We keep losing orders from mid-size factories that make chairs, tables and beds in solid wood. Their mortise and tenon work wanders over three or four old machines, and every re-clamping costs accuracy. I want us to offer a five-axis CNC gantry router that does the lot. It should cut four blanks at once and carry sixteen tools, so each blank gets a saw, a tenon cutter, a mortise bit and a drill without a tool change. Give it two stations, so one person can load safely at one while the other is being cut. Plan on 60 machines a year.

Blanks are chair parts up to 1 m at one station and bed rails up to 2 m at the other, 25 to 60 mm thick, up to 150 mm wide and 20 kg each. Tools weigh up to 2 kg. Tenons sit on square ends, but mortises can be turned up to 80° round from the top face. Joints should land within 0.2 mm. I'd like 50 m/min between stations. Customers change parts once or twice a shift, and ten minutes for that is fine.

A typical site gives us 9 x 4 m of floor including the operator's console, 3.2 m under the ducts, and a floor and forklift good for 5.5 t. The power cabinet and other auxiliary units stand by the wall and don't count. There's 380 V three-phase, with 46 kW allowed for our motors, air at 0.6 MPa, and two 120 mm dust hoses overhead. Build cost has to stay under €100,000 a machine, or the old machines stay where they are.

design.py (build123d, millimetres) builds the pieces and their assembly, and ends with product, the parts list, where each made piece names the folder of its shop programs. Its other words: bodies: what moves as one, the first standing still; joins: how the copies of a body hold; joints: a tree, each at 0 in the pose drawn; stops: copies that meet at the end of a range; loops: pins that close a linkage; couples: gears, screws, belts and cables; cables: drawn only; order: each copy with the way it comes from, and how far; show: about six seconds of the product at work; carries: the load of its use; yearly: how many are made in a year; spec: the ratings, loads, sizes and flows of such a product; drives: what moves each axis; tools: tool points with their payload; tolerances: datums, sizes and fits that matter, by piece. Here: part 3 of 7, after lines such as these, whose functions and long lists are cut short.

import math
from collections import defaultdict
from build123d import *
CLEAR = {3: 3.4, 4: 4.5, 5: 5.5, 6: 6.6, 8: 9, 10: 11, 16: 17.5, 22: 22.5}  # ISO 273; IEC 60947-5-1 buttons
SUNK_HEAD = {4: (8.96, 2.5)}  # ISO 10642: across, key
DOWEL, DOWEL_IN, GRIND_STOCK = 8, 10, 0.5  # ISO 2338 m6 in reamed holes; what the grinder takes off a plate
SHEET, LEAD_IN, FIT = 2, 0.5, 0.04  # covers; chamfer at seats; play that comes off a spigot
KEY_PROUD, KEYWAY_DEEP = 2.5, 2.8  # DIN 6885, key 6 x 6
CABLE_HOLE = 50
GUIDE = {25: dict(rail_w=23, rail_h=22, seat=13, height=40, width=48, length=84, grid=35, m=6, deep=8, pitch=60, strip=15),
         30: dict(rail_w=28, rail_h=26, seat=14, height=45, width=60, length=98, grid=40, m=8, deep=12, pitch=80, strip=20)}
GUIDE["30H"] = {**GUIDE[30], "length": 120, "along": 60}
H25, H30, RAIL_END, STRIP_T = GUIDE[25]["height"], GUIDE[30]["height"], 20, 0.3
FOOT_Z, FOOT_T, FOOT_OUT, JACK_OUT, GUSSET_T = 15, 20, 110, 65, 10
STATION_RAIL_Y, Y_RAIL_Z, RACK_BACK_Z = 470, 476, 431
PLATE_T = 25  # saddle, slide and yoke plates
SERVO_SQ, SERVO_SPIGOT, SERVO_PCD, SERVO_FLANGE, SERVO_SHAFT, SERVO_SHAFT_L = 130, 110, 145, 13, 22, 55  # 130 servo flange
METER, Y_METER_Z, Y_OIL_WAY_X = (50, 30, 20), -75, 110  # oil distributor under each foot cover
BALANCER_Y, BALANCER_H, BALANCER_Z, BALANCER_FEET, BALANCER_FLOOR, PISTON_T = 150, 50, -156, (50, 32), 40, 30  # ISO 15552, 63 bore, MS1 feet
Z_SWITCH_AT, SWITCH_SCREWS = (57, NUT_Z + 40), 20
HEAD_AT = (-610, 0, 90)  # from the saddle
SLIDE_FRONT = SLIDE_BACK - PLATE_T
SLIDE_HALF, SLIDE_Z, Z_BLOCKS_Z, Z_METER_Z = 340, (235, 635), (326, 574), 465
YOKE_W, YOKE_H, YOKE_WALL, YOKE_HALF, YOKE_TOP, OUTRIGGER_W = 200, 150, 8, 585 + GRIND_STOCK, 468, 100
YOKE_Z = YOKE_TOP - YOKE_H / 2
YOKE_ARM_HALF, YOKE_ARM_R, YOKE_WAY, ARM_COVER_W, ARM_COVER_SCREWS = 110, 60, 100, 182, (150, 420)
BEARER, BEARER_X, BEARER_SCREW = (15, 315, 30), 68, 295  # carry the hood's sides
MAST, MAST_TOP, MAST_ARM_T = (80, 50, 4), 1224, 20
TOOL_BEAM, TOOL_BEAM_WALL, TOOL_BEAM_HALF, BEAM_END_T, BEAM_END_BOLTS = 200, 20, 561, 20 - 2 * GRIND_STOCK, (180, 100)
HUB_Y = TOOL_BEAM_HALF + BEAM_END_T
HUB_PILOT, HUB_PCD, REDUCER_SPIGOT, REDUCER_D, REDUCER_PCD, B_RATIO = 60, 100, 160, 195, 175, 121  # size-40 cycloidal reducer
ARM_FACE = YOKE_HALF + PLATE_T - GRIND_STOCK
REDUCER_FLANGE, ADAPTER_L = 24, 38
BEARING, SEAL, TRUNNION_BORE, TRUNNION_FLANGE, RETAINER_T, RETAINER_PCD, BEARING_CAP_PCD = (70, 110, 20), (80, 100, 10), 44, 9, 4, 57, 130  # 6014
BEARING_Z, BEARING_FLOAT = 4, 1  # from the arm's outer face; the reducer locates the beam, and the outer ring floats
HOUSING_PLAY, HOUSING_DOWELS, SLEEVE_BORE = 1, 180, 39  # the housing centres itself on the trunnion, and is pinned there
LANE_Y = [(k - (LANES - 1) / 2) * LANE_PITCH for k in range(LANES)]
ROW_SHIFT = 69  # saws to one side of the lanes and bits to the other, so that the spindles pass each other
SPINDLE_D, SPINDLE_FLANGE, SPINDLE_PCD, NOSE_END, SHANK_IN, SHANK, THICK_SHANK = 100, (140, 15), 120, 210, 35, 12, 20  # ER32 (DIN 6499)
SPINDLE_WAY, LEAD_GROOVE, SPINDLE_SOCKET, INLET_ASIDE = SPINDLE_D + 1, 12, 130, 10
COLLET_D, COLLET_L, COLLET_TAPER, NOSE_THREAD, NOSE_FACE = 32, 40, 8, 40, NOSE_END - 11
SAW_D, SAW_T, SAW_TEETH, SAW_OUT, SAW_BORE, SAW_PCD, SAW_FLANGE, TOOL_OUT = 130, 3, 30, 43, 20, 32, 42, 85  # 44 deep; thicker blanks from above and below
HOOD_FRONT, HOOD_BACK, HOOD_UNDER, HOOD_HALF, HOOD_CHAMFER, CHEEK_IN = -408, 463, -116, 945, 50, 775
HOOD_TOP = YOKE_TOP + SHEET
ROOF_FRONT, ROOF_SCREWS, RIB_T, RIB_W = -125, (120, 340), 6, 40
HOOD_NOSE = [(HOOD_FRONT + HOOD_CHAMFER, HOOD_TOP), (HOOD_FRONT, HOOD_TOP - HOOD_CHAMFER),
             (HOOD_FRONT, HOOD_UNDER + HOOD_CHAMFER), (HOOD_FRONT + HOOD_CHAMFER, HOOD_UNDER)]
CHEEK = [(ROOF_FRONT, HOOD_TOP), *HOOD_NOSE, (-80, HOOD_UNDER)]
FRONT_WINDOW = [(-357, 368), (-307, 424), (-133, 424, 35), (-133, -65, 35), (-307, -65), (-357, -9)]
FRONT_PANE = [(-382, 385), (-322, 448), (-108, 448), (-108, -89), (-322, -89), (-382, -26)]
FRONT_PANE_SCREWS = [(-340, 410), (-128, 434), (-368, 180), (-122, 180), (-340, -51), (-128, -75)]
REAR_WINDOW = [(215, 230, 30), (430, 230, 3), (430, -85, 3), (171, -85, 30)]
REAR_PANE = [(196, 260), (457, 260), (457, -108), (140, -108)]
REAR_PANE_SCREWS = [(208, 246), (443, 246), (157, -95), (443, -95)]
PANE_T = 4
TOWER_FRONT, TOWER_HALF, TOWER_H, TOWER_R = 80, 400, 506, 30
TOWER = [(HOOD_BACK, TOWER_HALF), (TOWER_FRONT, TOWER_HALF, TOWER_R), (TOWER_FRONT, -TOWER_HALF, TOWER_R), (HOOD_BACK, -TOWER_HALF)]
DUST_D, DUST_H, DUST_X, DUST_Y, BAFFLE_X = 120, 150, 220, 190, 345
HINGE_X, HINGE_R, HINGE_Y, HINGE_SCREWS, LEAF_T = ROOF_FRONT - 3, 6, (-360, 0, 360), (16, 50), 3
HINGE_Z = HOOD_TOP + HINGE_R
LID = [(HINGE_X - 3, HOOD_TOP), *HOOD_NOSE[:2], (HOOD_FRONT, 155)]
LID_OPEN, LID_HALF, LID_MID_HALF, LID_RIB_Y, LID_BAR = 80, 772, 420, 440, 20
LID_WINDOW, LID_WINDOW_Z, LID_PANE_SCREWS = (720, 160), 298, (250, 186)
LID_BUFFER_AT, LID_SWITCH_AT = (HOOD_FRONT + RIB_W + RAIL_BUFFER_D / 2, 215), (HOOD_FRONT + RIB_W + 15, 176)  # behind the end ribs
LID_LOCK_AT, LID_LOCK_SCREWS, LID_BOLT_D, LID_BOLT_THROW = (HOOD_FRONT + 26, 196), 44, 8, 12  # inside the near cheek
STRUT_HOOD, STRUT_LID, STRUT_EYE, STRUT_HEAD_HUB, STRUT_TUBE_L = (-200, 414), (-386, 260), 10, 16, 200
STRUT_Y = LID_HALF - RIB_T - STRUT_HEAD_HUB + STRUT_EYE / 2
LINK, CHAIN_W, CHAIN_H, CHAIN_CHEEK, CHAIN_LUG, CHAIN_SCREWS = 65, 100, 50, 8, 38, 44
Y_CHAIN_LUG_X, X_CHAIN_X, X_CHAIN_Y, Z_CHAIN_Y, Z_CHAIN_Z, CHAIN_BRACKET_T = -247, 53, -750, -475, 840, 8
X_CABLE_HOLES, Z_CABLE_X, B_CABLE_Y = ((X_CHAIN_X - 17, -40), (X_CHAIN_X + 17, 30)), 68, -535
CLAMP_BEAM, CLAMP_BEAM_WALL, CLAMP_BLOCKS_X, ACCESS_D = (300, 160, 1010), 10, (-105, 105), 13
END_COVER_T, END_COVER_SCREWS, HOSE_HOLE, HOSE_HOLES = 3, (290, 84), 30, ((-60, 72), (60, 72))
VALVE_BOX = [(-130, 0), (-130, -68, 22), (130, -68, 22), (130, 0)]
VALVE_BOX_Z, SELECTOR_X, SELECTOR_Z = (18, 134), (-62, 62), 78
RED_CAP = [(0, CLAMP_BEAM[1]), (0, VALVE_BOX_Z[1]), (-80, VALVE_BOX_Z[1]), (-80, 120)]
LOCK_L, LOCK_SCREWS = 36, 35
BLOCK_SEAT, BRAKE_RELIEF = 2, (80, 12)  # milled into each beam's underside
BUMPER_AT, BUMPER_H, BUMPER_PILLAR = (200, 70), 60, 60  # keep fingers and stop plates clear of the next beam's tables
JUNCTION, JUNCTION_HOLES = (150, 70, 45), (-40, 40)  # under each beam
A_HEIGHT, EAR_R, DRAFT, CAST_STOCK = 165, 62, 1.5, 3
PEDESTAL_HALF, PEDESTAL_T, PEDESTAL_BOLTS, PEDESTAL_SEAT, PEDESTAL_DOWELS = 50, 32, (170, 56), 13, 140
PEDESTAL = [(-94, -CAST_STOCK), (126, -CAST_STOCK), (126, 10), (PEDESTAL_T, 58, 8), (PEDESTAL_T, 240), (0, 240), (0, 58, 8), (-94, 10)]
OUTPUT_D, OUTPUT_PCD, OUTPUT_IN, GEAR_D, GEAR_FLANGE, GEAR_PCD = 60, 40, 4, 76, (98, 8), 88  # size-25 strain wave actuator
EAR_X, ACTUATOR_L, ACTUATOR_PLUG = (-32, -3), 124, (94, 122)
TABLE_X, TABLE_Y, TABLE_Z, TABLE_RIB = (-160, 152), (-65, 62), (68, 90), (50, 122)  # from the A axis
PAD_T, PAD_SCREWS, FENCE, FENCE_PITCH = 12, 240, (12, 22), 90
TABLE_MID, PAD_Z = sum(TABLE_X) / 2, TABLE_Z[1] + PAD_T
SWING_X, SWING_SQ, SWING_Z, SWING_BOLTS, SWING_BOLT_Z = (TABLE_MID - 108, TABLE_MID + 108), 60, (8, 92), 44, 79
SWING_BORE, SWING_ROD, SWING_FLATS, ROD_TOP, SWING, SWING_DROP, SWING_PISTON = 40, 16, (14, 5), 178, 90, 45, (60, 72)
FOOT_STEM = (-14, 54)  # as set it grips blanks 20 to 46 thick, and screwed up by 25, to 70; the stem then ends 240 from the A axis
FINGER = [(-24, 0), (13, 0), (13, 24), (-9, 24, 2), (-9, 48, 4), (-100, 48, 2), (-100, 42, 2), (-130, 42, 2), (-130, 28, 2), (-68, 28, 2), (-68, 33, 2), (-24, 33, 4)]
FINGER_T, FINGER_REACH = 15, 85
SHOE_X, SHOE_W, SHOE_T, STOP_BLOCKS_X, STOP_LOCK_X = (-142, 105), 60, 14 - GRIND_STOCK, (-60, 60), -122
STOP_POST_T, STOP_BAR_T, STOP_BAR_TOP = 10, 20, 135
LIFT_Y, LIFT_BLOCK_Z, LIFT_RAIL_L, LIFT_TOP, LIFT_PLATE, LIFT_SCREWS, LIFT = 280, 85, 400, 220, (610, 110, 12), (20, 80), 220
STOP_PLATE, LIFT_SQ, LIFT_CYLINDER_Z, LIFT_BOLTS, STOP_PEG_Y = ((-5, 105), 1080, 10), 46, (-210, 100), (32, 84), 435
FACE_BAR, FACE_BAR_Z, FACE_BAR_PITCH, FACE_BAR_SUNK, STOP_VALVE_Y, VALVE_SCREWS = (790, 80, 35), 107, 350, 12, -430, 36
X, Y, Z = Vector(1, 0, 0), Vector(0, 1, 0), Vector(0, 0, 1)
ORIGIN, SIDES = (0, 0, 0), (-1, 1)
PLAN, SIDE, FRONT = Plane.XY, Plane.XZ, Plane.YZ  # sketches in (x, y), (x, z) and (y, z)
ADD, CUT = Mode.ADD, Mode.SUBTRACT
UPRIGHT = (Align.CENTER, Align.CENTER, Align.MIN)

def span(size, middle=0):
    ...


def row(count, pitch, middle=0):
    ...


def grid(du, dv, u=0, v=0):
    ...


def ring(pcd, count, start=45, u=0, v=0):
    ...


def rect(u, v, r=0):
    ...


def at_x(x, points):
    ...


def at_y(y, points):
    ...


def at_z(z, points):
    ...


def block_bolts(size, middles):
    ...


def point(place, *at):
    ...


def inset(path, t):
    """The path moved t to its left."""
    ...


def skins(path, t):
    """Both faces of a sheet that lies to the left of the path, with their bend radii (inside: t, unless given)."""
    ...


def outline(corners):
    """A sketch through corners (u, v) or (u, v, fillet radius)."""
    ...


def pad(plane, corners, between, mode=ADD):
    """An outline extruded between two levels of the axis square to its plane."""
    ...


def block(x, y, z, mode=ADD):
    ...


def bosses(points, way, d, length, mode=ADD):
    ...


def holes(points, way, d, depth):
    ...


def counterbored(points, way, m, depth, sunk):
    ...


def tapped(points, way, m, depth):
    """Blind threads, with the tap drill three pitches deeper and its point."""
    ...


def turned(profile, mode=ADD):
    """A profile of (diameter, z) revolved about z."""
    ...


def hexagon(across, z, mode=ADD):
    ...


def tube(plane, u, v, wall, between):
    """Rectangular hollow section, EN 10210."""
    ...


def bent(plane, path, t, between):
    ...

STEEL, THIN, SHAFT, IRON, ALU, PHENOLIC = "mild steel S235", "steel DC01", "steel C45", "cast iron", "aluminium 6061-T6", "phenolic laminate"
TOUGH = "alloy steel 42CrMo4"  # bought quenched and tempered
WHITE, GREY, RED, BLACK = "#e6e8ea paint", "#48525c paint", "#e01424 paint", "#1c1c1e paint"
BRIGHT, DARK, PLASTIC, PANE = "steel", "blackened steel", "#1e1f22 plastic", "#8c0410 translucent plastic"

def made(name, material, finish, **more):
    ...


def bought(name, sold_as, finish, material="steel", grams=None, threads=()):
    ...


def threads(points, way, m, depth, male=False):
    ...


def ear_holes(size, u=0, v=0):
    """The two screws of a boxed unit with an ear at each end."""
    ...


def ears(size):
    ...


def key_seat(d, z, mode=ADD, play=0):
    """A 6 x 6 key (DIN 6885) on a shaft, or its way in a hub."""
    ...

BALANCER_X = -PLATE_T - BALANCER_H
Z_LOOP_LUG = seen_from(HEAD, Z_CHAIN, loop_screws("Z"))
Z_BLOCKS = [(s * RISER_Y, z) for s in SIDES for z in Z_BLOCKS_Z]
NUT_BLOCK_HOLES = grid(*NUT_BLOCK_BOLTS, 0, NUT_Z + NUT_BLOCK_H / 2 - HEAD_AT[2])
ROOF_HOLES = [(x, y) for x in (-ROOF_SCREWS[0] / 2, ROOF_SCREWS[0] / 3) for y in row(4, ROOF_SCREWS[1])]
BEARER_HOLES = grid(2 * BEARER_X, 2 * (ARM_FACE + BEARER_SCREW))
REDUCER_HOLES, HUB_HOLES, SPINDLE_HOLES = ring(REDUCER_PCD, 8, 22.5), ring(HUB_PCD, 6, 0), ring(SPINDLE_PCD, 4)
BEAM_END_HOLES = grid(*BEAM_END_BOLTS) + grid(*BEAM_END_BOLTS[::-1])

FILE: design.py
BEAM_END_PINS, HOUSING_PINS = ring(BEAM_END_BOLTS[0], 2, 0), ring(HOUSING_DOWELS, 2, 0)
YOKE_ARM = [(-YOKE_ARM_HALF, YOKE_TOP), (-YOKE_ARM_HALF, -YOKE_ARM_HALF, YOKE_ARM_R), (YOKE_ARM_HALF, -YOKE_ARM_HALF, YOKE_ARM_R), (YOKE_ARM_HALF, YOKE_TOP)]
COVER_HALF = YOKE_ARM_HALF + SHEET
ARM_COVER = [(-COVER_HALF, YOKE_TOP - 2), (-COVER_HALF, -COVER_HALF - 1, YOKE_ARM_R), (COVER_HALF, -COVER_HALF - 1, YOKE_ARM_R), (COVER_HALF, YOKE_TOP - 2)]
MAST_X = SLIDE_FRONT - MAST[0] / 2
MAST_REACH = BALANCER_X - HEAD_AT[0] - MAST_X
HUB_Z = HUB_Y - ARM_FACE  # the tool beam's end, from the arm's outer face
BEARING_TOP = BEARING_Z + BEARING[2]
HOUSING_FLOOR, HOUSING_TOP = BEARING_Z - BEARING_FLOAT, BEARING_TOP + BEARING_FLOAT

# Turned pieces, as (diameter, z) from one end: outside, then bore
TRUNNION = ([(HUB_PILOT - 1, HUB_Z - 6), (HUB_PILOT - FIT, HUB_Z - 6 + LEAD_IN), (HUB_PILOT - FIT, HUB_Z), (124, HUB_Z), (124, HUB_Z + TRUNNION_FLANGE),
             (SEAL[0], HUB_Z + TRUNNION_FLANGE), (SEAL[0], BEARING_Z - 2), (SEAL[0] - 2, BEARING_Z), (BEARING[0] + 0.02, BEARING_Z),
             (BEARING[0] + 0.02, BEARING_TOP - 1), (BEARING[0] - 1, BEARING_TOP)],
            [(TRUNNION_BORE + 2, HUB_Z - 6), (TRUNNION_BORE, HUB_Z - 5), (TRUNNION_BORE, BEARING_TOP - 1), (TRUNNION_BORE + 2, BEARING_TOP)])
HOUSING = ([(REDUCER_SPIGOT - 3, -8), (REDUCER_SPIGOT - HOUSING_PLAY, -7), (REDUCER_SPIGOT - HOUSING_PLAY, 0), (REDUCER_D, 0), (REDUCER_D, HOUSING_TOP - 1), (REDUCER_D - 2, HOUSING_TOP)],
           [(SEAL[1] + 2, -8), (SEAL[1], -7), (SEAL[1], HOUSING_FLOOR), (BEARING[1], HOUSING_FLOOR), (BEARING[1], HOUSING_TOP - 1), (BEARING[1] + 2, HOUSING_TOP)])
ADAPTER = ([(REDUCER_D - 2, 0), (REDUCER_D, 1), (REDUCER_D, ADAPTER_L - 1), (REDUCER_D - 2, ADAPTER_L)],
           [(REDUCER_SPIGOT + 1, 0), (REDUCER_SPIGOT, LEAD_IN), (REDUCER_SPIGOT, 18), (SERVO_SPIGOT, 18), (SERVO_SPIGOT, ADAPTER_L - LEAD_IN), (SERVO_SPIGOT + 1, ADAPTER_L)])
SPINDLE_RING = ([(136, 0), (138, 1), (138, SPINDLE_FLANGE[1] - 1), (136, SPINDLE_FLANGE[1])],
                [(SPINDLE_D + 2, 0), (SPINDLE_D, 1), (SPINDLE_D, SPINDLE_FLANGE[1] - 1), (SPINDLE_D + 2, SPINDLE_FLANGE[1])])
ARBOR = ([(THICK_SHANK - 2, -SHANK_IN), (THICK_SHANK, 1 - SHANK_IN), (THICK_SHANK, SAW_OUT - 14), (THICK_SHANK + 6, SAW_OUT - 10), (SAW_FLANGE, SAW_OUT - 10),
          (SAW_FLANGE, SAW_OUT), (SAW_BORE - FIT, SAW_OUT), (SAW_BORE - FIT, SAW_OUT + 2), (SAW_BORE - 1, SAW_OUT + 2.5)], [(0, -SHANK_IN), (0, SAW_OUT + 2.5)])


@made("Slide plate", STEEL, WHITE)
def make_slide_plate():
    with BuildPart() as p:
        pad(FRONT, rect(span(2 * SLIDE_HALF), SLIDE_Z, 12), (0, PLATE_T))
        pad(FRONT, rect(span(460), (SLIDE_Z[0] - 50, 295), 30), (0, PLATE_T), CUT)
        pad(FRONT, rect(span(190), (500, SLIDE_Z[1] + 50), 30), (0, PLATE_T), CUT)
        holes(at_x(0, block_bolts(30, Z_BLOCKS)), X, CLEAR[8], PLATE_T)
        holes(at_x(0, NUT_BLOCK_HOLES), X, CLEAR[10], PLATE_T)
        tapped(at_x(0, ear_holes(METER, 0, Z_METER_Z)), X, 4, 8)
    return p.part


@made("Outrigger", STEEL, WHITE)
def make_outrigger():
    with BuildPart() as p:
        tube(FRONT, OUTRIGGER_W, YOKE_H, YOKE_WALL, (0, SLIDE_FRONT - YOKE_W / 2))
        holes([(100, 0, -YOKE_H / 2)], Z, 9, YOKE_WALL)  # vent
    return p.part


@made("Yoke tube", STEEL, WHITE)
def make_yoke_tube():
    with BuildPart() as p:
        tube(SIDE, YOKE_W, YOKE_H, YOKE_WALL, span(2 * YOKE_HALF))
        holes(at_z(YOKE_H / 2, ROOF_HOLES), -Z, 6, YOKE_WALL)
        holes([(YOKE_W / 2, y, 0) for y in (Z_CHAIN_Y, B_CABLE_Y)], -X, CABLE_HOLE, YOKE_WALL)
    return p.part


@made("Yoke arm", STEEL, WHITE)
def make_yoke_arm():  # the pair is welded on a mandrel through both seats, and its outer faces are then ground square to that
    t = ARM_FACE - YOKE_HALF
    with BuildPart() as p:
        pad(SIDE, YOKE_ARM, (0, t))
        holes([ORIGIN], Y, REDUCER_SPIGOT, t)
        holes([(0, 0, YOKE_Z)], Y, YOKE_WAY, t)
        holes(at_y(0, REDUCER_HOLES), Y, 8, t)
        holes(at_y(0, HOUSING_PINS), Y, DOWEL, t)
        for s in SIDES:
            tapped([(s * YOKE_ARM_HALF, PLATE_T / 2, z) for z in ARM_COVER_SCREWS], X * -s, 5, 12)
    return p.part


@made("Hood bearer", STEEL, WHITE)
def make_hood_bearer():
    w, length, h = BEARER
    with BuildPart() as p:
        block(span(w), (0, length), (-h, 0))
        tapped([(0, BEARER_SCREW, 0)], -Z, 6, 12)
    return p.part


@made("Mast", STEEL, WHITE)
def make_mast():
    with BuildPart() as p:
        tube(PLAN, *MAST, (0, MAST_TOP - YOKE_TOP))
        holes([(-MAST[0] / 2, 0, 60)], X, 9, MAST[2])  # vent
    return p.part


@made("Mast arm", STEEL, WHITE)
def make_mast_arm():
    with BuildPart() as p:
        block((-MAST[0] / 2, MAST_REACH + 22), span(MAST[1]), (0, MAST_ARM_T))
        holes([(MAST_REACH, 0, 0)], Z, CLEAR[16], MAST_ARM_T)
    return p.part


@made("Mast gusset", STEEL, WHITE)
def make_mast_gusset():
    with BuildPart() as p:
        pad(SIDE, [(0, 0), (0, -50), (6, -50), (50, -6), (50, 0)], span(GUSSET_T))
    return p.part


@made("Arm cover", THIN, WHITE)
def make_arm_cover():
    with BuildPart() as p:
        bent(SIDE, ARM_COVER, SHEET, (0, ARM_COVER_W))
        for s in SIDES:
            holes([(s * YOKE_ARM_HALF, PLATE_T / 2, z) for z in ARM_COVER_SCREWS], X * s, CLEAR[6], SHEET)
    return p.part


@made("Arm cover end", THIN, WHITE)
def make_arm_cover_end():
    with BuildPart() as p:
        pad(SIDE, ARM_COVER, (0, SHEET))
        for s in SIDES:
            pad(SIDE, rect(span(BEARER[0] + 6, s * BEARER_X), span(2 * BEARER[2] + 6, YOKE_TOP), 2), (0, SHEET), CUT)
    return p.part

@made("Motor cover end", THIN, WHITE)
def make_motor_cover_end():
    with BuildPart() as p:
        add(make_arm_cover_end())
        pad(SIDE, rect(span(SERVO_SQ + 6), (-SERVO_SQ / 2 - 3, 190), 12), (0, SHEET), CUT)
    return p.part


@made("Tool beam", ALU, "aluminium")
def make_tool_beam():
    with BuildPart() as p:
        pad(SIDE, rect(span(TOOL_BEAM), span(TOOL_BEAM)), span(2 * TOOL_BEAM_HALF))
        pad(SIDE, rect(span(TOOL_BEAM - 2 * TOOL_BEAM_WALL), span(TOOL_BEAM - 2 * TOOL_BEAM_WALL)), span(2 * TOOL_BEAM_HALF), CUT)
        holes([(-TOOL_BEAM / 2, y + ROW_SHIFT, 0) for y in LANE_Y], X, SPINDLE_D, TOOL_BEAM)
        holes([(0, y - ROW_SHIFT, -TOOL_BEAM / 2) for y in LANE_Y], Z, SPINDLE_D, TOOL_BEAM)
        holes([(0, y + ROW_SHIFT, 0) for y in LANE_Y], X, SPINDLE_WAY, TOOL_BEAM)  # the far wall is clear: its ring centres on the spindle
        holes([(0, y - ROW_SHIFT, 0) for y in LANE_Y], Z, SPINDLE_WAY, TOOL_BEAM)
        holes([(-TOOL_BEAM / 2, y + ROW_SHIFT + u, v) for y in LANE_Y for u, v in SPINDLE_HOLES], X, 8, TOOL_BEAM)
        holes([(u, y - ROW_SHIFT + v, -TOOL_BEAM / 2) for y in LANE_Y for u, v in SPINDLE_HOLES], Z, 8, TOOL_BEAM)
        for s in SIDES:
            tapped(at_y(s * TOOL_BEAM_HALF, BEAM_END_HOLES), Y * -s, 8, 18)
            holes(at_y(s * TOOL_BEAM_HALF, BEAM_END_PINS), Y * -s, DOWEL, DOWEL_IN + 3)
    return p.part


@made("Tool beam end", STEEL, DARK)
def make_tool_beam_end():
    with BuildPart() as p:
        pad(PLAN, rect(span(TOOL_BEAM), span(TOOL_BEAM), 4), (0, BEAM_END_T))
        holes([ORIGIN], Z, HUB_PILOT, BEAM_END_T)
        holes(at_z(0, HUB_HOLES), Z, 10, BEAM_END_T)
        holes(at_z(0, BEAM_END_PINS), Z, DOWEL, BEAM_END_T)
        counterbored(at_z(BEAM_END_T, BEAM_END_HOLES), -Z, 8, BEAM_END_T, 9)
    return p.part


@made("Trunnion", SHAFT, DARK)
def make_trunnion():
    with BuildPart() as p:
        turned(TRUNNION[0] + TRUNNION[1][::-1])
        holes(at_z(HUB_Z, HUB_HOLES), Z, CLEAR[10], TRUNNION_FLANGE)
        tapped(at_z(BEARING_TOP, ring(RETAINER_PCD, 4)), -Z, 5, 10)
    return p.part


@made("Bearing housing", SHAFT, DARK)
def make_bearing_housing():
    with BuildPart() as p:
        turned(HOUSING[0] + HOUSING[1][::-1])
        holes(at_z(0, REDUCER_HOLES), Z, CLEAR[8], HOUSING_TOP)
        holes(at_z(0, HOUSING_PINS), Z, DOWEL, HOUSING_TOP)
        tapped(at_z(HOUSING_TOP, ring(BEARING_CAP_PCD, 4)), -Z, 5, 10)
    return p.part


@made("Bearing cap", STEEL, DARK)
def make_bearing_cap():
    with BuildPart() as p:
        Cylinder(BEARING_CAP_PCD / 2 + 10, RETAINER_T, align=UPRIGHT)
        holes([ORIGIN], Z, BEARING[1] - 8, RETAINER_T)
        holes(at_z(0, ring(BEARING_CAP_PCD, 4)), Z, CLEAR[5], RETAINER_T)
    return p.part


@made("Bearing retainer", STEEL, DARK)
def make_bearing_retainer():
    with BuildPart() as p:
        Cylinder(BEARING[0] / 2 + 4, RETAINER_T, align=UPRIGHT)
        holes([ORIGIN], Z, TRUNNION_BORE, RETAINER_T)
        holes(at_z(0, ring(RETAINER_PCD, 4)), Z, CLEAR[5], RETAINER_T)
    return p.part


@bought("Bearing inner ring", "ball bearing 6014-2RS, 70 x 110 x 20", BRIGHT, grams=260)
def make_bearing_inner_ring():  # with its balls as one band
    with BuildPart() as p:
        turned(rect((BEARING[0], 88), (0, BEARING[2]), 1))
        turned(rect((78, 102), span(12, BEARING[2] / 2), 5))
    return p.part


@bought("Bearing outer ring", "ball bearing 6014-2RS, 70 x 110 x 20", BRIGHT, grams=340)
def make_bearing_outer_ring():
    with BuildPart() as p:
        turned(rect((88.1, BEARING[1]), (0, BEARING[2]), 1))
        turned(rect((78, 102.1), span(12.1, BEARING[2] / 2), 5), CUT)
    return p.part


@bought("Lip seal", "radial shaft seal 80 x 100 x 10, DIN 3760", "black rubber", "rubber NBR")
def make_lip_seal():
    with BuildPart() as p:
        turned([(SEAL[1], 0), (SEAL[1], SEAL[2]), (SEAL[1] - 4, SEAL[2]), (SEAL[1] - 4, 2), (SEAL[0] + 6, 2), (SEAL[0] + 4, 7), (SEAL[0], 7), (SEAL[0], 5), (SEAL[0] + 2, 0)])
    return p.part


@bought("Cable sleeve", "rubber cable sleeve 44 / 39 x 72", "black rubber", "rubber EPDM")
def make_cable_sleeve():  # holds the loom in the trunnion and keeps it off the steel
    with BuildPart() as p:
        turned(rect((SLEEVE_BORE, TRUNNION_BORE), (HUB_Z - 7, BEARING_TOP + 11), 1))
    return p.part


REDUCER = "cycloidal reducer RV-40E, 121:1, 412 N m, with main bearings and seal"


@bought("Reducer case", REDUCER, DARK, grams=4300)
def make_reducer_case():
    spigot = REDUCER_SPIGOT - FIT
    with BuildPart() as p:
        turned([(130.1, -22), (spigot - 2, -22), (spigot, -21), (spigot, 0), (190, 0), (190, REDUCER_FLANGE), (spigot, REDUCER_FLANGE), (spigot, 38),
                (130.1, 38), (130.1, 20.1), (142, 20.1), (142, -0.1), (130.1, -0.1)])
        holes(at_z(0, REDUCER_HOLES), Z, CLEAR[8], REDUCER_FLANGE)
    return p.part


@bought("Reducer output", REDUCER, BRIGHT, grams=4700)
def make_reducer_output():
    with BuildPart() as p:
        turned([(0, HUB_Z - 6), (HUB_PILOT - 2, HUB_Z - 6), (HUB_PILOT - FIT, HUB_Z - 5), (HUB_PILOT - FIT, HUB_Z), (130, HUB_Z), (130, 0), (141.9, 0),
                (141.9, 20), (130, 20), (130, 36), (40.1, 36), (40.1, -2), (0, -2)])
        counterbored(at_z(36, HUB_HOLES), -Z, 10, 36 - HUB_Z, 12)
    return p.part


GEAR_SCREW_Z = 42
GEAR_THREAD = [(20, 0, GEAR_SCREW_Z)], -X, 6, 20 - SERVO_SHAFT / 2 - KEYWAY_DEEP


@bought("Reducer input gear", REDUCER, BRIGHT, grams=300, threads=threads(*GEAR_THREAD))
def make_reducer_input_gear():
    top = REDUCER_FLANGE + ADAPTER_L
    with BuildPart() as p:
        Cylinder(20, top - 12, align=UPRIGHT)
        holes([(0, 0, top)], -Z, SERVO_SHAFT + FIT, SERVO_SHAFT_L)
        key_seat(SERVO_SHAFT, (top - SERVO_SHAFT_L, top), CUT, FIT)
        holes(*GEAR_THREAD)
    return p.part


@made("Motor adapter", ALU, "aluminium")
def make_motor_adapter():
    with BuildPart() as p:
        turned(ADAPTER[0] + ADAPTER[1][::-1])
        holes(at_z(ADAPTER_L, REDUCER_HOLES), -Z, CLEAR[8], ADAPTER_L)
        holes(at_z(ADAPTER_L, ring(SERVO_PCD, 4)), -Z, 8, 20)
    return p.part


SPINDLE = "double-ended spindle motor ER32, 380 V 3.5 kW, 1.9 N m, 18000 rpm, water-cooled, with thermal switch, one right-hand and one left-hand nose"


@bought("Spindle motor", SPINDLE, BRIGHT, grams=7000)
def make_spindle_motor():
    face, body = TOOL_BEAM / 2, SPINDLE_D - FIT
    nose = [(body, 134), (body - 4, 136), (76, 136), (76, 160), (70, 165), (36.1, 165), (36.1, 70.1), (57, 70.1)]
    with BuildPart() as p:
        turned(nose + [(d, -z) for d, z in nose[::-1]])
        turned(rect((body - 2, SPINDLE_FLANGE[0]), (face, face + SPINDLE_FLANGE[1])))
        counterbored(at_z(face + SPINDLE_FLANGE[1], SPINDLE_HOLES), -Z, 8, SPINDLE_FLANGE[1], 6)
        # lead and water hoses lie in two grooves and plug in outside the beam
        for s, aside in zip(SIDES, (0, INLET_ASIDE)):
            block(span(LEAD_GROOVE, s * (SPINDLE_D - LEAD_GROOVE) / 2), (-LEAD_GROOVE / 2, LEAD_GROOVE / 2 + aside), (-SPINDLE_SOCKET, face - TOOL_BEAM_WALL), CUT)
    return p.part


@made("Spindle ring", SHAFT, DARK)
def make_spindle_ring():
    with BuildPart() as p:
        turned(SPINDLE_RING[0] + SPINDLE_RING[1][::-1])
        holes(at_z(0, SPINDLE_HOLES), Z, CLEAR[8], SPINDLE_FLANGE[1])
    return p.part


def taper(depth):
    return COLLET_D - 2 * depth * math.tan(math.radians(COLLET_TAPER))


def nose_thread(male, start, end):  # left-hand at the rear nose, which a listed thread cannot say
    return {"male": male, "d": NOSE_THREAD, "pitch": 1.5, "from": [0, 0, start], "to": [0, 0, end]}


@bought("Spindle rotor", SPINDLE, DARK, grams=3000, threads=[nose_thread(True, s * NOSE_FACE, s * (NOSE_FACE - 20)) for s in SIDES])
def make_spindle_rotor():
    nose = [(56, 70), (36, 70), (36, NOSE_FACE - 20), (NOSE_THREAD, NOSE_FACE - 20), (NOSE_THREAD, NOSE_FACE), (COLLET_D, NOSE_FACE),
            (taper(33), NOSE_FACE - 33), (0, NOSE_FACE - 33)]
    with BuildPart() as p:
        turned(nose + [(d, -z) for d, z in nose[::-1]])
    return p.part


COLLET = [(25, 0), (COLLET_D, -6), (COLLET_D, NOSE_FACE - NOSE_END), (taper(COLLET_L + NOSE_FACE - NOSE_END), -COLLET_L)]


def collet(shank):
    """Six springy jaws, which the nut closes on the shank."""
    turned([(shank, 0), *COLLET, (shank, -COLLET_L)])
    with Locations((0, 0, 6 - COLLET_L)), PolarLocations(COLLET_D / 2, 6):
        Box(COLLET_D - shank + 2, 0.8, COLLET_L, align=UPRIGHT, mode=CUT)


@bought("Collet", "spring collet ER32, 12 mm, DIN 6499", BRIGHT, "spring steel")
def make_collet():
    with BuildPart() as p:
        collet(SHANK)
    return p.part


@bought("Wide collet", "spring collet ER32, 20 mm, DIN 6499", BRIGHT, "spring steel")
def make_wide_collet():
    with BuildPart() as p:
        collet(THICK_SHANK)
    return p.part


@bought("Left-hand collet nut", "collet nut ER32, M40 x 1.5 left-hand, balanced", DARK, threads=[nose_thread(False, -24, -8)])
@bought("Collet nut", "collet nut ER32, M40 x 1.5, balanced", DARK, threads=[nose_thread(False, -24, -8)])
def make_collet_nut():
    with BuildPart() as p:
        turned([(28.5, -3), (28.5, -1), (44, -1), (50, -4), (50, -24), (NOSE_THREAD, -24), (NOSE_THREAD, -8), (COLLET_D + 2, -6), (COLLET_D, -6)])
        with Locations((0, 0, -14)), PolarLocations(25, 6):
            Box(5, 6, 14, align=UPRIGHT, mode=CUT)  # for the hook spanner
    return p.part


@made("Saw arbor", TOUGH, DARK)
def make_saw_arbor():
    with BuildPart() as p:
        turned(ARBOR[0] + ARBOR[1][::-1])
        holes(at_z(SAW_OUT, ring(SAW_PCD, 4)), -Z, 4, 10)
    return p.part


@bought("Saw blade", "carbide-tipped saw blade 130 x 3 x 20, 30 teeth, four countersunk holes", BRIGHT)
def make_saw_blade():
    tips, backs, gullets = ring(SAW_D, SAW_TEETH, 0), ring(SAW_D - 4, SAW_TEETH, -6), ring(SAW_D - 16, SAW_TEETH, 0.5)
    with BuildPart() as p:
        pad(PLAN, [c for tooth in zip(backs, tips, gullets) for c in tooth], (0, SAW_T))
        holes([ORIGIN], Z, SAW_BORE, SAW_T)
        with Locations(*at_z(SAW_T, ring(SAW_PCD, 4))):
            CounterSinkHole(CLEAR[4] / 2, SUNK_HEAD[4][0] / 2, counter_sink_angle=90)
    return p.part


def fluted(shank, d, length, hand, point_l=0):
    """A two-flute tool with a ground shank; hand is -1 if it cuts to the left."""
    start = TOOL_OUT - length
    turned([(0, -SHANK_IN), (shank, -SHANK_IN), (shank, start - 4), (d, start), (d, TOOL_OUT - point_l), (0, TOOL_OUT)])
    for s in SIDES:
        pad(PLAN, [(s * u, s * hand * v) for u, v in ((d / 6, d / 12), (d, d / 8), (d / 6, d))], (start + 3, TOOL_OUT + 1), CUT)


@bought("Tenon cutter", "carbide tenon cutter 40 x 60, left-hand, shank 20", BRIGHT)
def make_tenon_cutter():
    with BuildPart() as p:
        fluted(THICK_SHANK, 40, 60, -1)
    return p.part


@bought("Mortise bit", "carbide mortise bit 10 x 50, shank 12", BRIGHT)
def make_mortise_bit():
    with BuildPart() as p:
        fluted(SHANK, 10, 50, 1)
    return p.part


@bought("Dowel drill", "carbide dowel drill 10 x 60, left-hand, shank 12", BRIGHT)
def make_dowel_drill():
    with BuildPart() as p:
        fluted(SHANK, 10, 60, -1, 4)
    return p.part


# ================================================================ hood, tower and lid (lid pieces as they lie when it is shut)
HOOD_IN = HOOD_HALF - SHEET
LID_PANE_HOLES = [(y, z) for y in row(4, LID_PANE_SCREWS[0]) for z in span(LID_PANE_SCREWS[1], LID_WINDOW_Z)]
LID_WING_Y = (LID_MID_HALF + LID_HALF) / 2
LID_RAISED = Pos(HINGE_X, 0, HINGE_Z) * Rot(0, LID_OPEN, 0) * Pos(-HINGE_X, 0, -HINGE_Z)
STRUT_FOOT, STRUT_HEAD = Vector(STRUT_HOOD[0], 0, STRUT_HOOD[1]), point(LID_RAISED, STRUT_LID[0], 0, STRUT_LID[1])
STRUT_L = (STRUT_HEAD - STRUT_FOOT).length
STRUT_FOOT_HUB = CHEEK_IN - STRUT_Y + STRUT_EYE / 2


def leaf_holes(s):
    return [(HINGE_X + s * HINGE_SCREWS[0], y) for middle in HINGE_Y for y in span(HINGE_SCREWS[1], middle)]


@made("Hood side", THIN, WHITE)
def make_hood_side():
    with BuildPart() as p:
        pad(SIDE, [(HOOD_BACK, HOOD_TOP), *[(*c, 2 * SHEET) for c in HOOD_NOSE], (HOOD_BACK, HOOD_UNDER)], span(SHEET))
        pad(SIDE, FRONT_WINDOW, span(SHEET), CUT)
        pad(SIDE, REAR_WINDOW, span(SHEET), CUT)
        holes(at_y(-SHEET / 2, FRONT_PANE_SCREWS + REAR_PANE_SCREWS), Y, CLEAR[5], SHEET)
    return p.part


@made("Hood cheek", THIN, WHITE)
def make_hood_cheek():
    with BuildPart() as p:
        bent(SIDE, CHEEK, SHEET, span(HOOD_IN - CHEEK_IN))
    return p.part


@made("Cheek rim", STEEL, WHITE)
def make_cheek_rim():
    with BuildPart() as p:
        pad(SIDE, skins(CHEEK, SHEET)[1] + inset(CHEEK, 28)[::-1], span(RIB_T))
        pad(SIDE, rect(span(36, STRUT_HOOD[0]), (STRUT_HOOD[1] - 16, HOOD_TOP - 8), 10), span(RIB_T))
        pad(SIDE, rect((HOOD_FRONT + 8, LID_BUFFER_AT[0] + 17), (LID_SWITCH_AT[1] - 20, LID_BUFFER_AT[1] + 17), 6), span(RIB_T))
        holes(at_y(-RIB_T / 2, [STRUT_HOOD, LID_BUFFER_AT]), Y, 6, RIB_T)
        holes([(LID_SWITCH_AT[0], -RIB_T / 2, z) for z in span(SWITCH_SCREWS, LID_SWITCH_AT[1])], Y, 4, RIB_T)
        holes([(LID_LOCK_AT[0], -RIB_T / 2, z) for z in span(LID_LOCK_SCREWS, LID_LOCK_AT[1])], Y, 4, RIB_T)
        holes(at_y(-RIB_T / 2, [LID_LOCK_AT]), Y, LID_BOLT_D + 1, RIB_T)
    return p.part


@made("Hood roof", THIN, WHITE)
def make_hood_roof():
    lug_x = Z_LOOP_LUG[0][0]
    with BuildPart() as p:
        block((ROOF_FRONT, HOOD_BACK), span(2 * HOOD_IN), (0, SHEET))
        pad(PLAN, rect((TOWER_FRONT + 30, HOOD_BACK + 30), span(2 * TOWER_HALF - 40), 15), (0, SHEET), CUT)
        pad(PLAN, rect((lug_x - CHAIN_H, lug_x - 8), span(CHAIN_W - 10, Z_CHAIN_Y), 10), (0, SHEET), CUT)
        holes(at_z(0, ROOF_HOLES + BEARER_HOLES), Z, 7.5, SHEET)
        holes(at_z(0, leaf_holes(1)), Z, CLEAR[5], SHEET)
    return p.part


@made("Hood back", THIN, WHITE)
def make_hood_back():
    with BuildPart() as p:
        pad(FRONT, [(0, YOKE_TOP), (TOWER_HALF - HOOD_IN, YOKE_TOP), (TOWER_HALF - HOOD_IN, 380), (-30, 240, 40), (-30, HOOD_UNDER), (0, HOOD_UNDER)], span(SHEET))
    return p.part


@made("Tower", THIN, WHITE)
def make_tower():
    with BuildPart() as p:
        bent(PLAN, TOWER, SHEET, (0, TOWER_H))
    return p.part


@made("Tower baffle", THIN, WHITE)
def make_tower_baffle():  # shuts the tower ahead of the Z guides, so that the dust ports draw from the hood
    with BuildPart() as p:
        block((0, SHEET), span(2 * (TOWER_HALF - SHEET)), (0, TOWER_H))
    return p.part


@made("Tower top", THIN, WHITE)
def make_tower_top():
    with BuildPart() as p:
        pad(PLAN, TOWER, (0, SHEET))
        holes([(DUST_X, s * DUST_Y, 0) for s in SIDES], Z, DUST_D - 2 * SHEET, SHEET)
        for s in SIDES:
            pad(PLAN, rect((SLIDE_FRONT - MAST[0] - 3, HOOD_BACK + 10), span(MAST[1] + 6, s * BALANCER_Y), 4), (0, SHEET), CUT)
    return p.part


@made("Dust port", STEEL, WHITE)
def make_dust_port():
    with BuildPart() as p:
        Cylinder(DUST_D / 2, DUST_H, align=UPRIGHT)
        holes([ORIGIN], Z, DUST_D - 2 * SHEET, DUST_H)
    return p.part


@made("Z chain bracket", STEEL, WHITE)
def make_z_chain_bracket():
    height = Z_LOOP_LUG[0][2] - HOOD_TOP
    with BuildPart() as p:
        block((0, RIB_T), span(CHAIN_W - 10), (0, height + 25))
        holes([(0, y, height) for y in span(CHAIN_SCREWS)], X, 6, RIB_T)
    return p.part


@made("Front window", "PC", PANE)
def make_front_window():
    with BuildPart() as p:
        pad(SIDE, FRONT_PANE, span(PANE_T))
        holes(at_y(-PANE_T / 2, FRONT_PANE_SCREWS), Y, CLEAR[6], PANE_T)
    return p.part


@made("Rear window", "PC", PANE)
def make_rear_window():
    with BuildPart() as p:
        pad(SIDE, REAR_PANE, span(PANE_T))
        holes(at_y(-PANE_T / 2, REAR_PANE_SCREWS), Y, CLEAR[6], PANE_T)
    return p.part


@made("Lid window", "PC", "#8c0410 clear")
def make_lid_window():
    with BuildPart() as p:
        pad(FRONT, rect(span(LID_WINDOW[0] + 60), span(LID_WINDOW[1] + 52, LID_WINDOW_Z), 6), (0, PANE_T))
        holes(at_x(0, LID_PANE_HOLES), X, CLEAR[6], PANE_T)
    return p.part


@made("Lid middle", THIN, WHITE)
def make_lid_middle():
    with BuildPart() as p:
        bent(SIDE, LID, SHEET, span(2 * LID_MID_HALF))
        pad(FRONT, rect(span(LID_WINDOW[0]), span(LID_WINDOW[1], LID_WINDOW_Z), 25), (HOOD_FRONT, HOOD_FRONT + SHEET), CUT)
        holes(at_x(HOOD_FRONT, LID_PANE_HOLES), X, CLEAR[5], SHEET)
        holes(at_z(HOOD_TOP, leaf_holes(-1)), -Z, CLEAR[5], SHEET)
    return p.part


@made("Lid wing", THIN, WHITE)
def make_lid_wing():  # the lid is three lengths, welded: the brake takes 1250
    with BuildPart() as p:
        bent(SIDE, LID, SHEET, span(LID_HALF - LID_MID_HALF))
    return p.part


@made("Lid rib", STEEL, WHITE)
def make_lid_rib():
    with BuildPart() as p:
        pad(SIDE, skins(LID, SHEET)[1] + inset(LID, RIB_W)[::-1], span(RIB_T))
        block((HOOD_FRONT, HOOD_FRONT + SHEET + LID_BAR), span(RIB_T), (LID[-1][1], LID[-1][1] + LID_BAR), CUT)
        holes(at_y(-RIB_T / 2, [STRUT_LID]), Y, 6, RIB_T)
        holes(at_y(-RIB_T / 2, [LID_LOCK_AT]), Y, LID_BOLT_D + 5, RIB_T)
    return p.part


@made("Lid bar", STEEL, WHITE)
def make_lid_bar():
    with BuildPart() as p:
        tube(SIDE, LID_BAR, LID_BAR, SHEET, span(2 * LID_HALF))
    return p.part


@made("Lid stiffener", STEEL, WHITE)
def make_lid_stiffener():
    with BuildPart() as p:
        tube(SIDE, LID_BAR, LID_BAR, SHEET, span(2 * LID_RIB_Y - RIB_T))
    return p.part


HINGE = "stop hinge 80 x 50, stainless steel"


def hinge_leaf(s):
    block((s * (HINGE_R + 1), s * 25), span(80), (-HINGE_R, LEAF_T - HINGE_R))
    holes([(s * HINGE_SCREWS[0], y, -HINGE_R) for y in span(HINGE_SCREWS[1])], Z, CLEAR[5], LEAF_T)


@bought("Hinge fixed leaf", HINGE, BRIGHT)
def make_hinge_fixed_leaf():
    with BuildPart() as p:
        hinge_leaf(1)
        for s in SIDES:
            bosses([(0, s * 20, 0)], Y * s, 2 * HINGE_R - 1, 20)
            block((0, HINGE_R + 1), (s * 20, s * 40), (-HINGE_R, LEAF_T - HINGE_R))
        bosses([(0, -20, 0)], Y, 5.4, 40)
    return p.part


@bought("Hinge lid leaf", HINGE, BRIGHT)
def make_hinge_lid_leaf():
    with BuildPart() as p:
        hinge_leaf(-1)
        bosses([(0, -19.9, 0)], Y, 2 * HINGE_R - 1, 39.8)
        block((0, -HINGE_R - 1), span(39.8), (-HINGE_R, LEAF_T - HINGE_R))
        with Locations(Rot(0, -LID_OPEN - 1, 0) * Pos(9, 0, LEAF_T - HINGE_R)):
            Box(18, 36, HINGE_R, align=UPRIGHT)  # lands a degree after the struts' end, and keeps the lid off the tower while they are changed
        holes([(0, -20, 0)], Y, 5.5, 40)
    return p.part


STRUT = "gas strut 18 / 8, stroke 100, 300 N, damped both ways, with eyes"


@bought("Strut tube", STRUT, BLACK, grams=170)
def make_strut_tube():
    with BuildPart() as p:
        turned([(0, 6), (8, 6), (8, 22), (18, 26), (18, STRUT_TUBE_L), (8.1, STRUT_TUBE_L), (8.1, STRUT_TUBE_L - 20), (14, STRUT_TUBE_L - 20), (14, 40), (0, 40)])
        bosses([(0, -STRUT_EYE / 2 + 0.1, 0)], Y, 16, STRUT_HEAD_HUB - 0.2)
        holes([(0, -STRUT_EYE / 2, 0)], Y, 8.1, STRUT_HEAD_HUB)
    return p.part


@bought("Strut rod", STRUT, "chrome", grams=70)
def make_strut_rod():
    with BuildPart() as p:
        bosses([(0, 0, STRUT_TUBE_L - 40)], Z, 8, STRUT_L - STRUT_TUBE_L + 34)
        bosses([(0, 0, STRUT_TUBE_L - 40)], Z, 13.9, 20)  # at the end of its stroke, which stops the lid
        bosses([(0, -STRUT_EYE / 2 + 0.1, STRUT_L)], Y, 16, STRUT_FOOT_HUB - 0.2)
        holes([(0, -STRUT_EYE / 2, STRUT_L)], Y, 8.1, STRUT_FOOT_HUB)
    return p.part


def shoulder_screw(length):
    """ISO 7379, with its thread cut flush with the plate."""
    turned([(0, -6), (6, -6), (6, 0), (8, 0), (8, length), (13, length), (13, length + 5.5), (0, length + 5.5)])
    hexagon(4, (length + 2, length + 5.5), CUT)


@bought("Strut foot pin", "shoulder screw 8 x 25, M6 x 6", BRIGHT, threads=threads([ORIGIN], -Z, 6, 6, True))
def make_strut_foot_pin():
    with BuildPart() as p:
        shoulder_screw(STRUT_FOOT_HUB)
    return p.part


@bought("Strut head pin", "shoulder screw 8 x 16, M6 x 6", BRIGHT, threads=threads([ORIGIN], -Z, 6, 6, True))
def make_strut_head_pin():
    with BuildPart() as p:
        shoulder_screw(STRUT_HEAD_HUB)
    return p.part


# ================================================================ clamp beams and tilting tables
CLAMP_BLOCKS = [(x, s * STATION_RAIL_Y) for s in SIDES for x in CLAMP_BLOCKS_X]
CLAMP_BEAM_HOLES = block_bolts(25, CLAMP_BLOCKS) + [(0, y) for y in span(LOCK_SCREWS, -STATION_RAIL_Y)]
PEDESTAL_HOLES = grid(*PEDESTAL_BOLTS, PEDESTAL_T / 2)
PEDESTAL_PINS = [(x, 0) for x in span(PEDESTAL_DOWELS, PEDESTAL_T / 2)]
LANE_PINS = [(x, lane) for lane in LANE_Y for x, _ in PEDESTAL_PINS]
HOLDING_HOLES = [(PEDESTAL_T / 2, lane) for lane in LANE_Y]  # under the pedestals; bolt the beam to the mill's table
BUMPER_HOLES = [(s * BUMPER_AT[0], BUMPER_AT[1]) for s in SIDES]
SEAT_EDGES = (GUIDE[25]["width"] / 2 - STATION_RAIL_Y, STATION_RAIL_Y - GUIDE[25]["width"] / 2 - 2)  # the near blocks lie against theirs
END_COVER_HOLES = grid(*END_COVER_SCREWS, 0, CLAMP_BEAM[1] / 2 - 10)
OUTPUT_HOLES, GEAR_HOLES = ring(OUTPUT_PCD, 4), ring(GEAR_PCD, 4, 25)
PAD_HOLES = [(x, TABLE_RIB[0] - 30) for x in span(PAD_SCREWS, TABLE_MID)]
FENCE_HOLES = [(x, PAD_Z + FENCE[1] / 2) for x in row(4, FENCE_PITCH, TABLE_MID)]
SWING_HOLES = [(x, SWING_BOLT_Z) for middle in SWING_X for x in span(SWING_BOLTS, middle)]


@made("Clamp beam", STEEL, GREY)
def make_clamp_beam():
    w, h, length = CLAMP_BEAM
    with BuildPart() as p:
        tube(SIDE, w, h, CLAMP_BEAM_WALL, span(length))
        for s, edge in zip(SIDES, SEAT_EDGES):
            block(span(w), (edge, s * length / 2), (-h / 2, BLOCK_SEAT - h / 2), CUT)
        holes([(0, SEAT_EDGES[0] - BRAKE_RELIEF[0] / 2 + BRAKE_RELIEF[1], -h / 2)], Z, BRAKE_RELIEF[0], BLOCK_SEAT)
        holes(at_z(h / 2, HOLDING_HOLES), -Z, CLEAR[10], h)
        holes(at_z(h / 2, LANE_PINS), -Z, DOWEL, CLAMP_BEAM_WALL)
        holes([(w / 2, y, z + BLOCK_SEAT - h / 2) for y, z in BUMPER_HOLES], -X, 6, CLAMP_BEAM_WALL)
        holes(at_z(-h / 2, CLAMP_BEAM_HOLES), Z, CLEAR[6], CLAMP_BEAM_WALL)
        holes(at_z(h / 2, CLAMP_BEAM_HOLES), -Z, ACCESS_D, CLAMP_BEAM_WALL)  # for the key
        holes([(x, y + lane, h / 2) for lane in LANE_Y for x, y in PEDESTAL_HOLES], -Z, 10, CLAMP_BEAM_WALL)
        holes([(x, y + lane, h / 2) for lane in LANE_Y for x, y in HOSE_HOLES], -Z, HOSE_HOLE, CLAMP_BEAM_WALL)
        holes([(x, 0, -h / 2) for x in JUNCTION_HOLES], Z, CABLE_HOLE, CLAMP_BEAM_WALL)
        holes(at_z(-h / 2, ear_holes(JUNCTION)), Z, 4, CLAMP_BEAM_WALL)
        for s in SIDES:
            tapped([(x, s * length / 2, z - h / 2) for x, z in END_COVER_HOLES], Y * -s, 5, 10)
    return p.part


@bought("Junction box", "EtherCAT distribution box for four servo actuators, 48 V 25 A, ten sensor inputs, air manifold with pressure switch, IP65", "#9a9ea2 paint", ALU, 600)
def make_junction_box():
    w, h, d = JUNCTION
    with BuildPart() as p:
        pad(PLAN, rect(span(w), span(h), 6), (0, d))
        ears(JUNCTION)
    return p.part


@made("Beam end cover", STEEL, GREY)
def make_beam_end_cover():
    with BuildPart() as p:
        pad(SIDE, rect(span(CLAMP_BEAM[0]), (2, CLAMP_BEAM[1]), 4), (-END_COVER_T, 0))
        holes(at_y(0, END_COVER_HOLES), -Y, CLEAR[5], END_COVER_T)
    return p.part


@made("Valve box back", STEEL, GREY)
def make_valve_box_back():
    with BuildPart() as p:
        add(make_beam_end_cover())
        pad(SIDE, rect(span(200), span(76, SELECTOR_Z), 10), (-END_COVER_T, 0), CUT)
    return p.part


@made("Valve box", THIN, GREY)
def make_valve_box():
    with BuildPart() as p:
        bent(PLAN, VALVE_BOX, SHEET, VALVE_BOX_Z)
        holes([(x, VALVE_BOX[1][1], SELECTOR_Z) for x in SELECTOR_X], Y, CLEAR[22], SHEET)
    return p.part


@made("Valve box cap", THIN, RED)
def make_valve_box_cap():
    with BuildPart() as p:
        bent(FRONT, RED_CAP[::-1], SHEET, span(CLAMP_BEAM[0]))
    return p.part


PANEL_THREAD = threads([ORIGIN], -Z, 22, 16, True)

@bought("Selector valve", "rotary hand valve 5/2 for a 22 mm panel hole", PLASTIC, "PA6", 90, PANEL_THREAD)
def make_selector_valve():
    with BuildPart() as p:
        turned([(0, -45), (19, -45), (19, -16), (22, -16), (22, 0), (30, 0), (30, 10, 2), (0, 10)])
        pad(PLAN, rect(span(9), span(28), 3), (10, 24))
    return p.part


@bought("Legend ring", "legend ring 60 mm for 22 mm buttons", "#e8dc20 plastic", "ABS", 3)
def make_legend_ring():
    with BuildPart() as p:
        turned(rect((CLEAR[22], 60), (0, 1)))
    return p.part


@bought("Panel nut", "panel nut M22 x 1", "zinc steel", threads=threads([ORIGIN], Z, 22, 5))
def make_panel_nut():
    with BuildPart() as p:
        hexagon(27, (0, 5))
        holes([ORIGIN], Z, 22, 5)
    return p.part


def pedestal_casting():
    """As cast: parted at y = 0, with stock under the foot."""
    neck = A_HEIGHT - math.sqrt(EAR_R ** 2 - PEDESTAL_HALF ** 2)
    with BuildPart() as p:
        with BuildSketch(SIDE):
            add(outline(PEDESTAL))
        extrude(amount=EAR_R + 1, both=True, taper=DRAFT)
        with BuildSketch(FRONT):
            with Locations((0, A_HEIGHT)):
                Circle(EAR_R)
            with Locations((0, neck)):
                Rectangle(2 * PEDESTAL_HALF, A_HEIGHT, align=(Align.CENTER, Align.MAX))
        extrude(amount=A_HEIGHT, both=True, mode=Mode.INTERSECT)
    return p.part


@made("Pedestal", IRON, GREY)
def make_pedestal():
    with BuildPart() as p:
        add(pedestal_casting())
        split(bisect_by=PLAN)
        holes([(0, 0, A_HEIGHT)], X, OUTPUT_D, OUTPUT_IN)
        counterbored([(PEDESTAL_T, y, z + A_HEIGHT) for y, z in OUTPUT_HOLES], -X, 8, PEDESTAL_T, 10)
        counterbored(at_z(40, PEDESTAL_HOLES), -Z, 10, 40, 40 - PEDESTAL_SEAT)
        holes(at_z(0, PEDESTAL_PINS), Z, DOWEL, DOWEL_IN + 2)
    return p.part


def drafted(x, y, start, end):
    """A cast block that narrows away from the level start."""
    extrude(Pos(0, 0, start) * outline(rect(x, y)), abs(end - start), dir=Z * math.copysign(1, end - start), taper=DRAFT)


def table_casting(stock):
    """As cast: parted at the table's top, with stock on top, back and the ear's outer face."""
    top, ear = TABLE_Z[1] + stock, (EAR_X[0] - stock - 3, EAR_X[1])
    with BuildPart() as p:
        drafted(ear, span(2 * EAR_R - 1), TABLE_Z[0], -EAR_R)
        pad(FRONT, rect(span(2 * EAR_R + 4), (-EAR_R, 3 * EAR_R), EAR_R), TABLE_X, Mode.INTERSECT)
        drafted(TABLE_X, (TABLE_Y[0], TABLE_Y[1] + stock), top, TABLE_Z[0])
        drafted(TABLE_X, (TABLE_RIB[0] - stock, TABLE_Y[1] + stock), top, TABLE_RIB[1])
        pad(FRONT, [(TABLE_RIB[0] - stock - 3, top), (TABLE_RIB[0] - stock + 1, top), (TABLE_RIB[0] - stock + 1, top + 4)], (TABLE_X[0] + 1, TABLE_X[1] - 1))
        pad(SIDE, [(ear[0] - 4, TABLE_Z[0]), (ear[0] + 2, TABLE_Z[0] - 6), (ear[1] - 2, TABLE_Z[0] - 6), (ear[1] + 4, TABLE_Z[0])], span(2 * EAR_R - 4))
    return p.part


@made("Table", IRON, GREY)
def make_table():
    with BuildPart() as p:
        add(table_casting(CAST_STOCK))
        block(TABLE_X, (TABLE_Y[0], TABLE_RIB[0]), (TABLE_Z[1], TABLE_RIB[1]), CUT)  # seat of pad and fence
        block(TABLE_X, (TABLE_Y[1], TABLE_Y[1] + 10), (-EAR_R, TABLE_RIB[1]), CUT)  # seat of the cylinders
        holes([(EAR_X[0], 0, 0)], -X, GEAR_FLANGE[0] + 2, 12)
        holes([(EAR_X[0], 0, 0)], X, GEAR_D, 40)
        tapped(at_x(EAR_X[0], GEAR_HOLES), X, 5, 14)
        tapped(at_z(TABLE_Z[1], PAD_HOLES), -Z, 5, 12)
        holes(at_y(TABLE_RIB[0], FENCE_HOLES), Y, 5, TABLE_Y[1] - TABLE_RIB[0])
        tapped(at_y(TABLE_Y[1], SWING_HOLES), -Y, 8, 18)
    return p.part


ACTUATOR = "servo actuator 48 V 200 W, 0.64 N m, with strain wave gear size 25, 100:1, cross-roller bearing, brake, absolute encoder and built-in EtherCAT drive"
OUTPUT_THREADS = at_z(EAR_X[0] - OUTPUT_IN, OUTPUT_HOLES), Z, 8, 14


@bought("Table actuator", ACTUATOR, BLACK, grams=2300)
def make_table_actuator():
    d, t = GEAR_FLANGE
    with BuildPart() as p:
        turned([(0, -4), (OUTPUT_D + 8, -4), (OUTPUT_D + 8, -14.2), (OUTPUT_D + 0.1, -14.2), (OUTPUT_D + 0.1, -26), (GEAR_D - 2, -26),
                (GEAR_D - FIT, -25), (GEAR_D - FIT, 0), (d, 0), (d, t), (0, t)])
        pad(PLAN, rect(span(60), span(60), 8), (t, 88))
        pad(PLAN, rect(span(56), span(56), 14), (88, ACTUATOR_L))  # brake, encoder and drive
        block(span(24), (28, 43), ACTUATOR_PLUG)  # plug, beyond the next lane's finger
        holes([(u, -v, 0) for u, v in GEAR_HOLES], Z, CLEAR[5], t)
    return p.part


@bought("Actuator output", ACTUATOR, BRIGHT, grams=600, threads=threads(*OUTPUT_THREADS))
def make_actuator_output():
    end = EAR_X[0] - OUTPUT_IN
    with BuildPart() as p:
        turned([(0, -4.1), (OUTPUT_D + 7.9, -4.1), (OUTPUT_D + 7.9, -14.1), (OUTPUT_D - FIT, -14.1), (OUTPUT_D - FIT, end + LEAD_IN), (OUTPUT_D - 1, end), (0, end)])
        holes(*OUTPUT_THREADS)
    return p.part


@made("Table pad", PHENOLIC, "#dc5426 plastic")
def make_table_pad():
    with BuildPart() as p:
        pad(PLAN, rect(TABLE_X, (TABLE_Y[0], TABLE_RIB[0]), 2), (0, PAD_T))
        counterbored(at_z(PAD_T, PAD_HOLES), -Z, 5, PAD_T, 6)
    return p.part


@made("Fence", PHENOLIC, "#f47c2c plastic")
def make_fence():
    with BuildPart() as p:
        pad(SIDE, rect(TABLE_X, (PAD_Z, PAD_Z + FENCE[1]), 2), (-FENCE[0], 0))
        counterbored(at_y(-FENCE[0], FENCE_HOLES), Y, 5, FENCE[0], 6)
    return p.part


SWING_CLAMP = "pneumatic swing clamp cylinder, 40 bore, 16 rod, 90 degrees in 15, clamp stroke 30, with magnetic switch"
ROD_THREAD = [(0, 0, ROD_TOP + SWING_FLATS[1])], -Z, 8, 18


@bought("Swing cylinder", SWING_CLAMP, "aluminium", ALU, 620)
def make_swing_cylinder():
    floor, roof = SWING_PISTON[0] - SWING_DROP - 1, SWING_PISTON[1] + 0.1
    with BuildPart() as p:
        pad(PLAN, rect(span(SWING_SQ), span(SWING_SQ), 2), SWING_Z)
        turned([(0, SWING_Z[1]), (30, SWING_Z[1]), (30, 122), (24, 126), (0, 126)])
        turned([(0, floor), (SWING_BORE, floor), (SWING_BORE, roof), (SWING_ROD + 0.1, roof), (SWING_ROD + 0.1, 126), (0, 126)], CUT)
        holes([(x, -SWING_SQ / 2, SWING_BOLT_Z) for x in span(SWING_BOLTS)], Y, CLEAR[8], SWING_SQ)
    return p.part


@bought("Swing rod", SWING_CLAMP, "chrome", grams=260, threads=threads(*ROD_THREAD))
def make_swing_rod():
    (low, high), top = SWING_PISTON, ROD_TOP + SWING_FLATS[1]
    with BuildPart() as p:
        turned([(0, low), (SWING_BORE - 0.2, low), (SWING_BORE - 0.2, high), (SWING_ROD, high), (SWING_ROD, top), (0, top)])
        for s in SIDES:
            block((s * SWING_FLATS[0] / 2, s * SWING_ROD), span(SWING_ROD), (ROD_TOP - 1, top), CUT)
        holes(*ROD_THREAD)
    return p.part


@made("Clamp arm", TOUGH, "#4c4e52 paint", threads=threads([(-FINGER_REACH, 0, FINGER[4][1])], -Z, 6, 20))
def make_clamp_arm():
    with BuildPart() as p:
        pad(SIDE, FINGER, span(FINGER_T))
        block(span(SWING_FLATS[0] + 0.3), span(FINGER_T), (0, SWING_FLATS[1]), CUT)
        holes([ORIGIN], Z, CLEAR[8], FINGER[2][1])
        holes([(-FINGER_REACH, 0, 0)], Z, 6, FINGER[4][1])
    return p.part


@bought("Pressure foot", "clamping spindle M6 x 50 with nylon pad", "#e8ecec plastic", grams=20, threads=threads([(0, 0, 4)], Z, 6, FOOT_STEM[1] - 4, True))
def make_pressure_foot():
    sole, tip = FOOT_STEM
    with BuildPart() as p:
        turned([(0, sole), (24, sole), (24, 2), (10, 4), (6, 4), (6, tip), (0, tip)])
    return p.part


# ================================================================ end stops
SHOE_HOLES = block_bolts(25, [(x, 0) for x in STOP_BLOCKS_X])
SHOE_LOCK_HOLES = [(STOP_LOCK_X, y) for y in span(LOCK_SCREWS)]
LIFT_BLOCK_HOLES = block_bolts(25, [(s * LIFT_Y, LIFT_BLOCK_Z) for s in SIDES])
LIFT_CYLINDER_HOLES = [(y, LIFT_BOLTS[1]) for y in span(LIFT_BOLTS[0])]
FACE_BAR_HOLES = [(y, FACE_BAR_Z) for y in row(3, FACE_BAR_PITCH)]
LIFT_X, LIFT_ROD_X = STOP_BAR_T / 2 + H25, (STOP_BAR_T + LIFT_SQ) / 2
STOP_PLATE_HOLES, STOP_PEGS = ([(LIFT_X + LIFT_PLATE[2] / 2, y) for y in ys] for ys in (row(3, 160), span(2 * STOP_PEG_Y)))
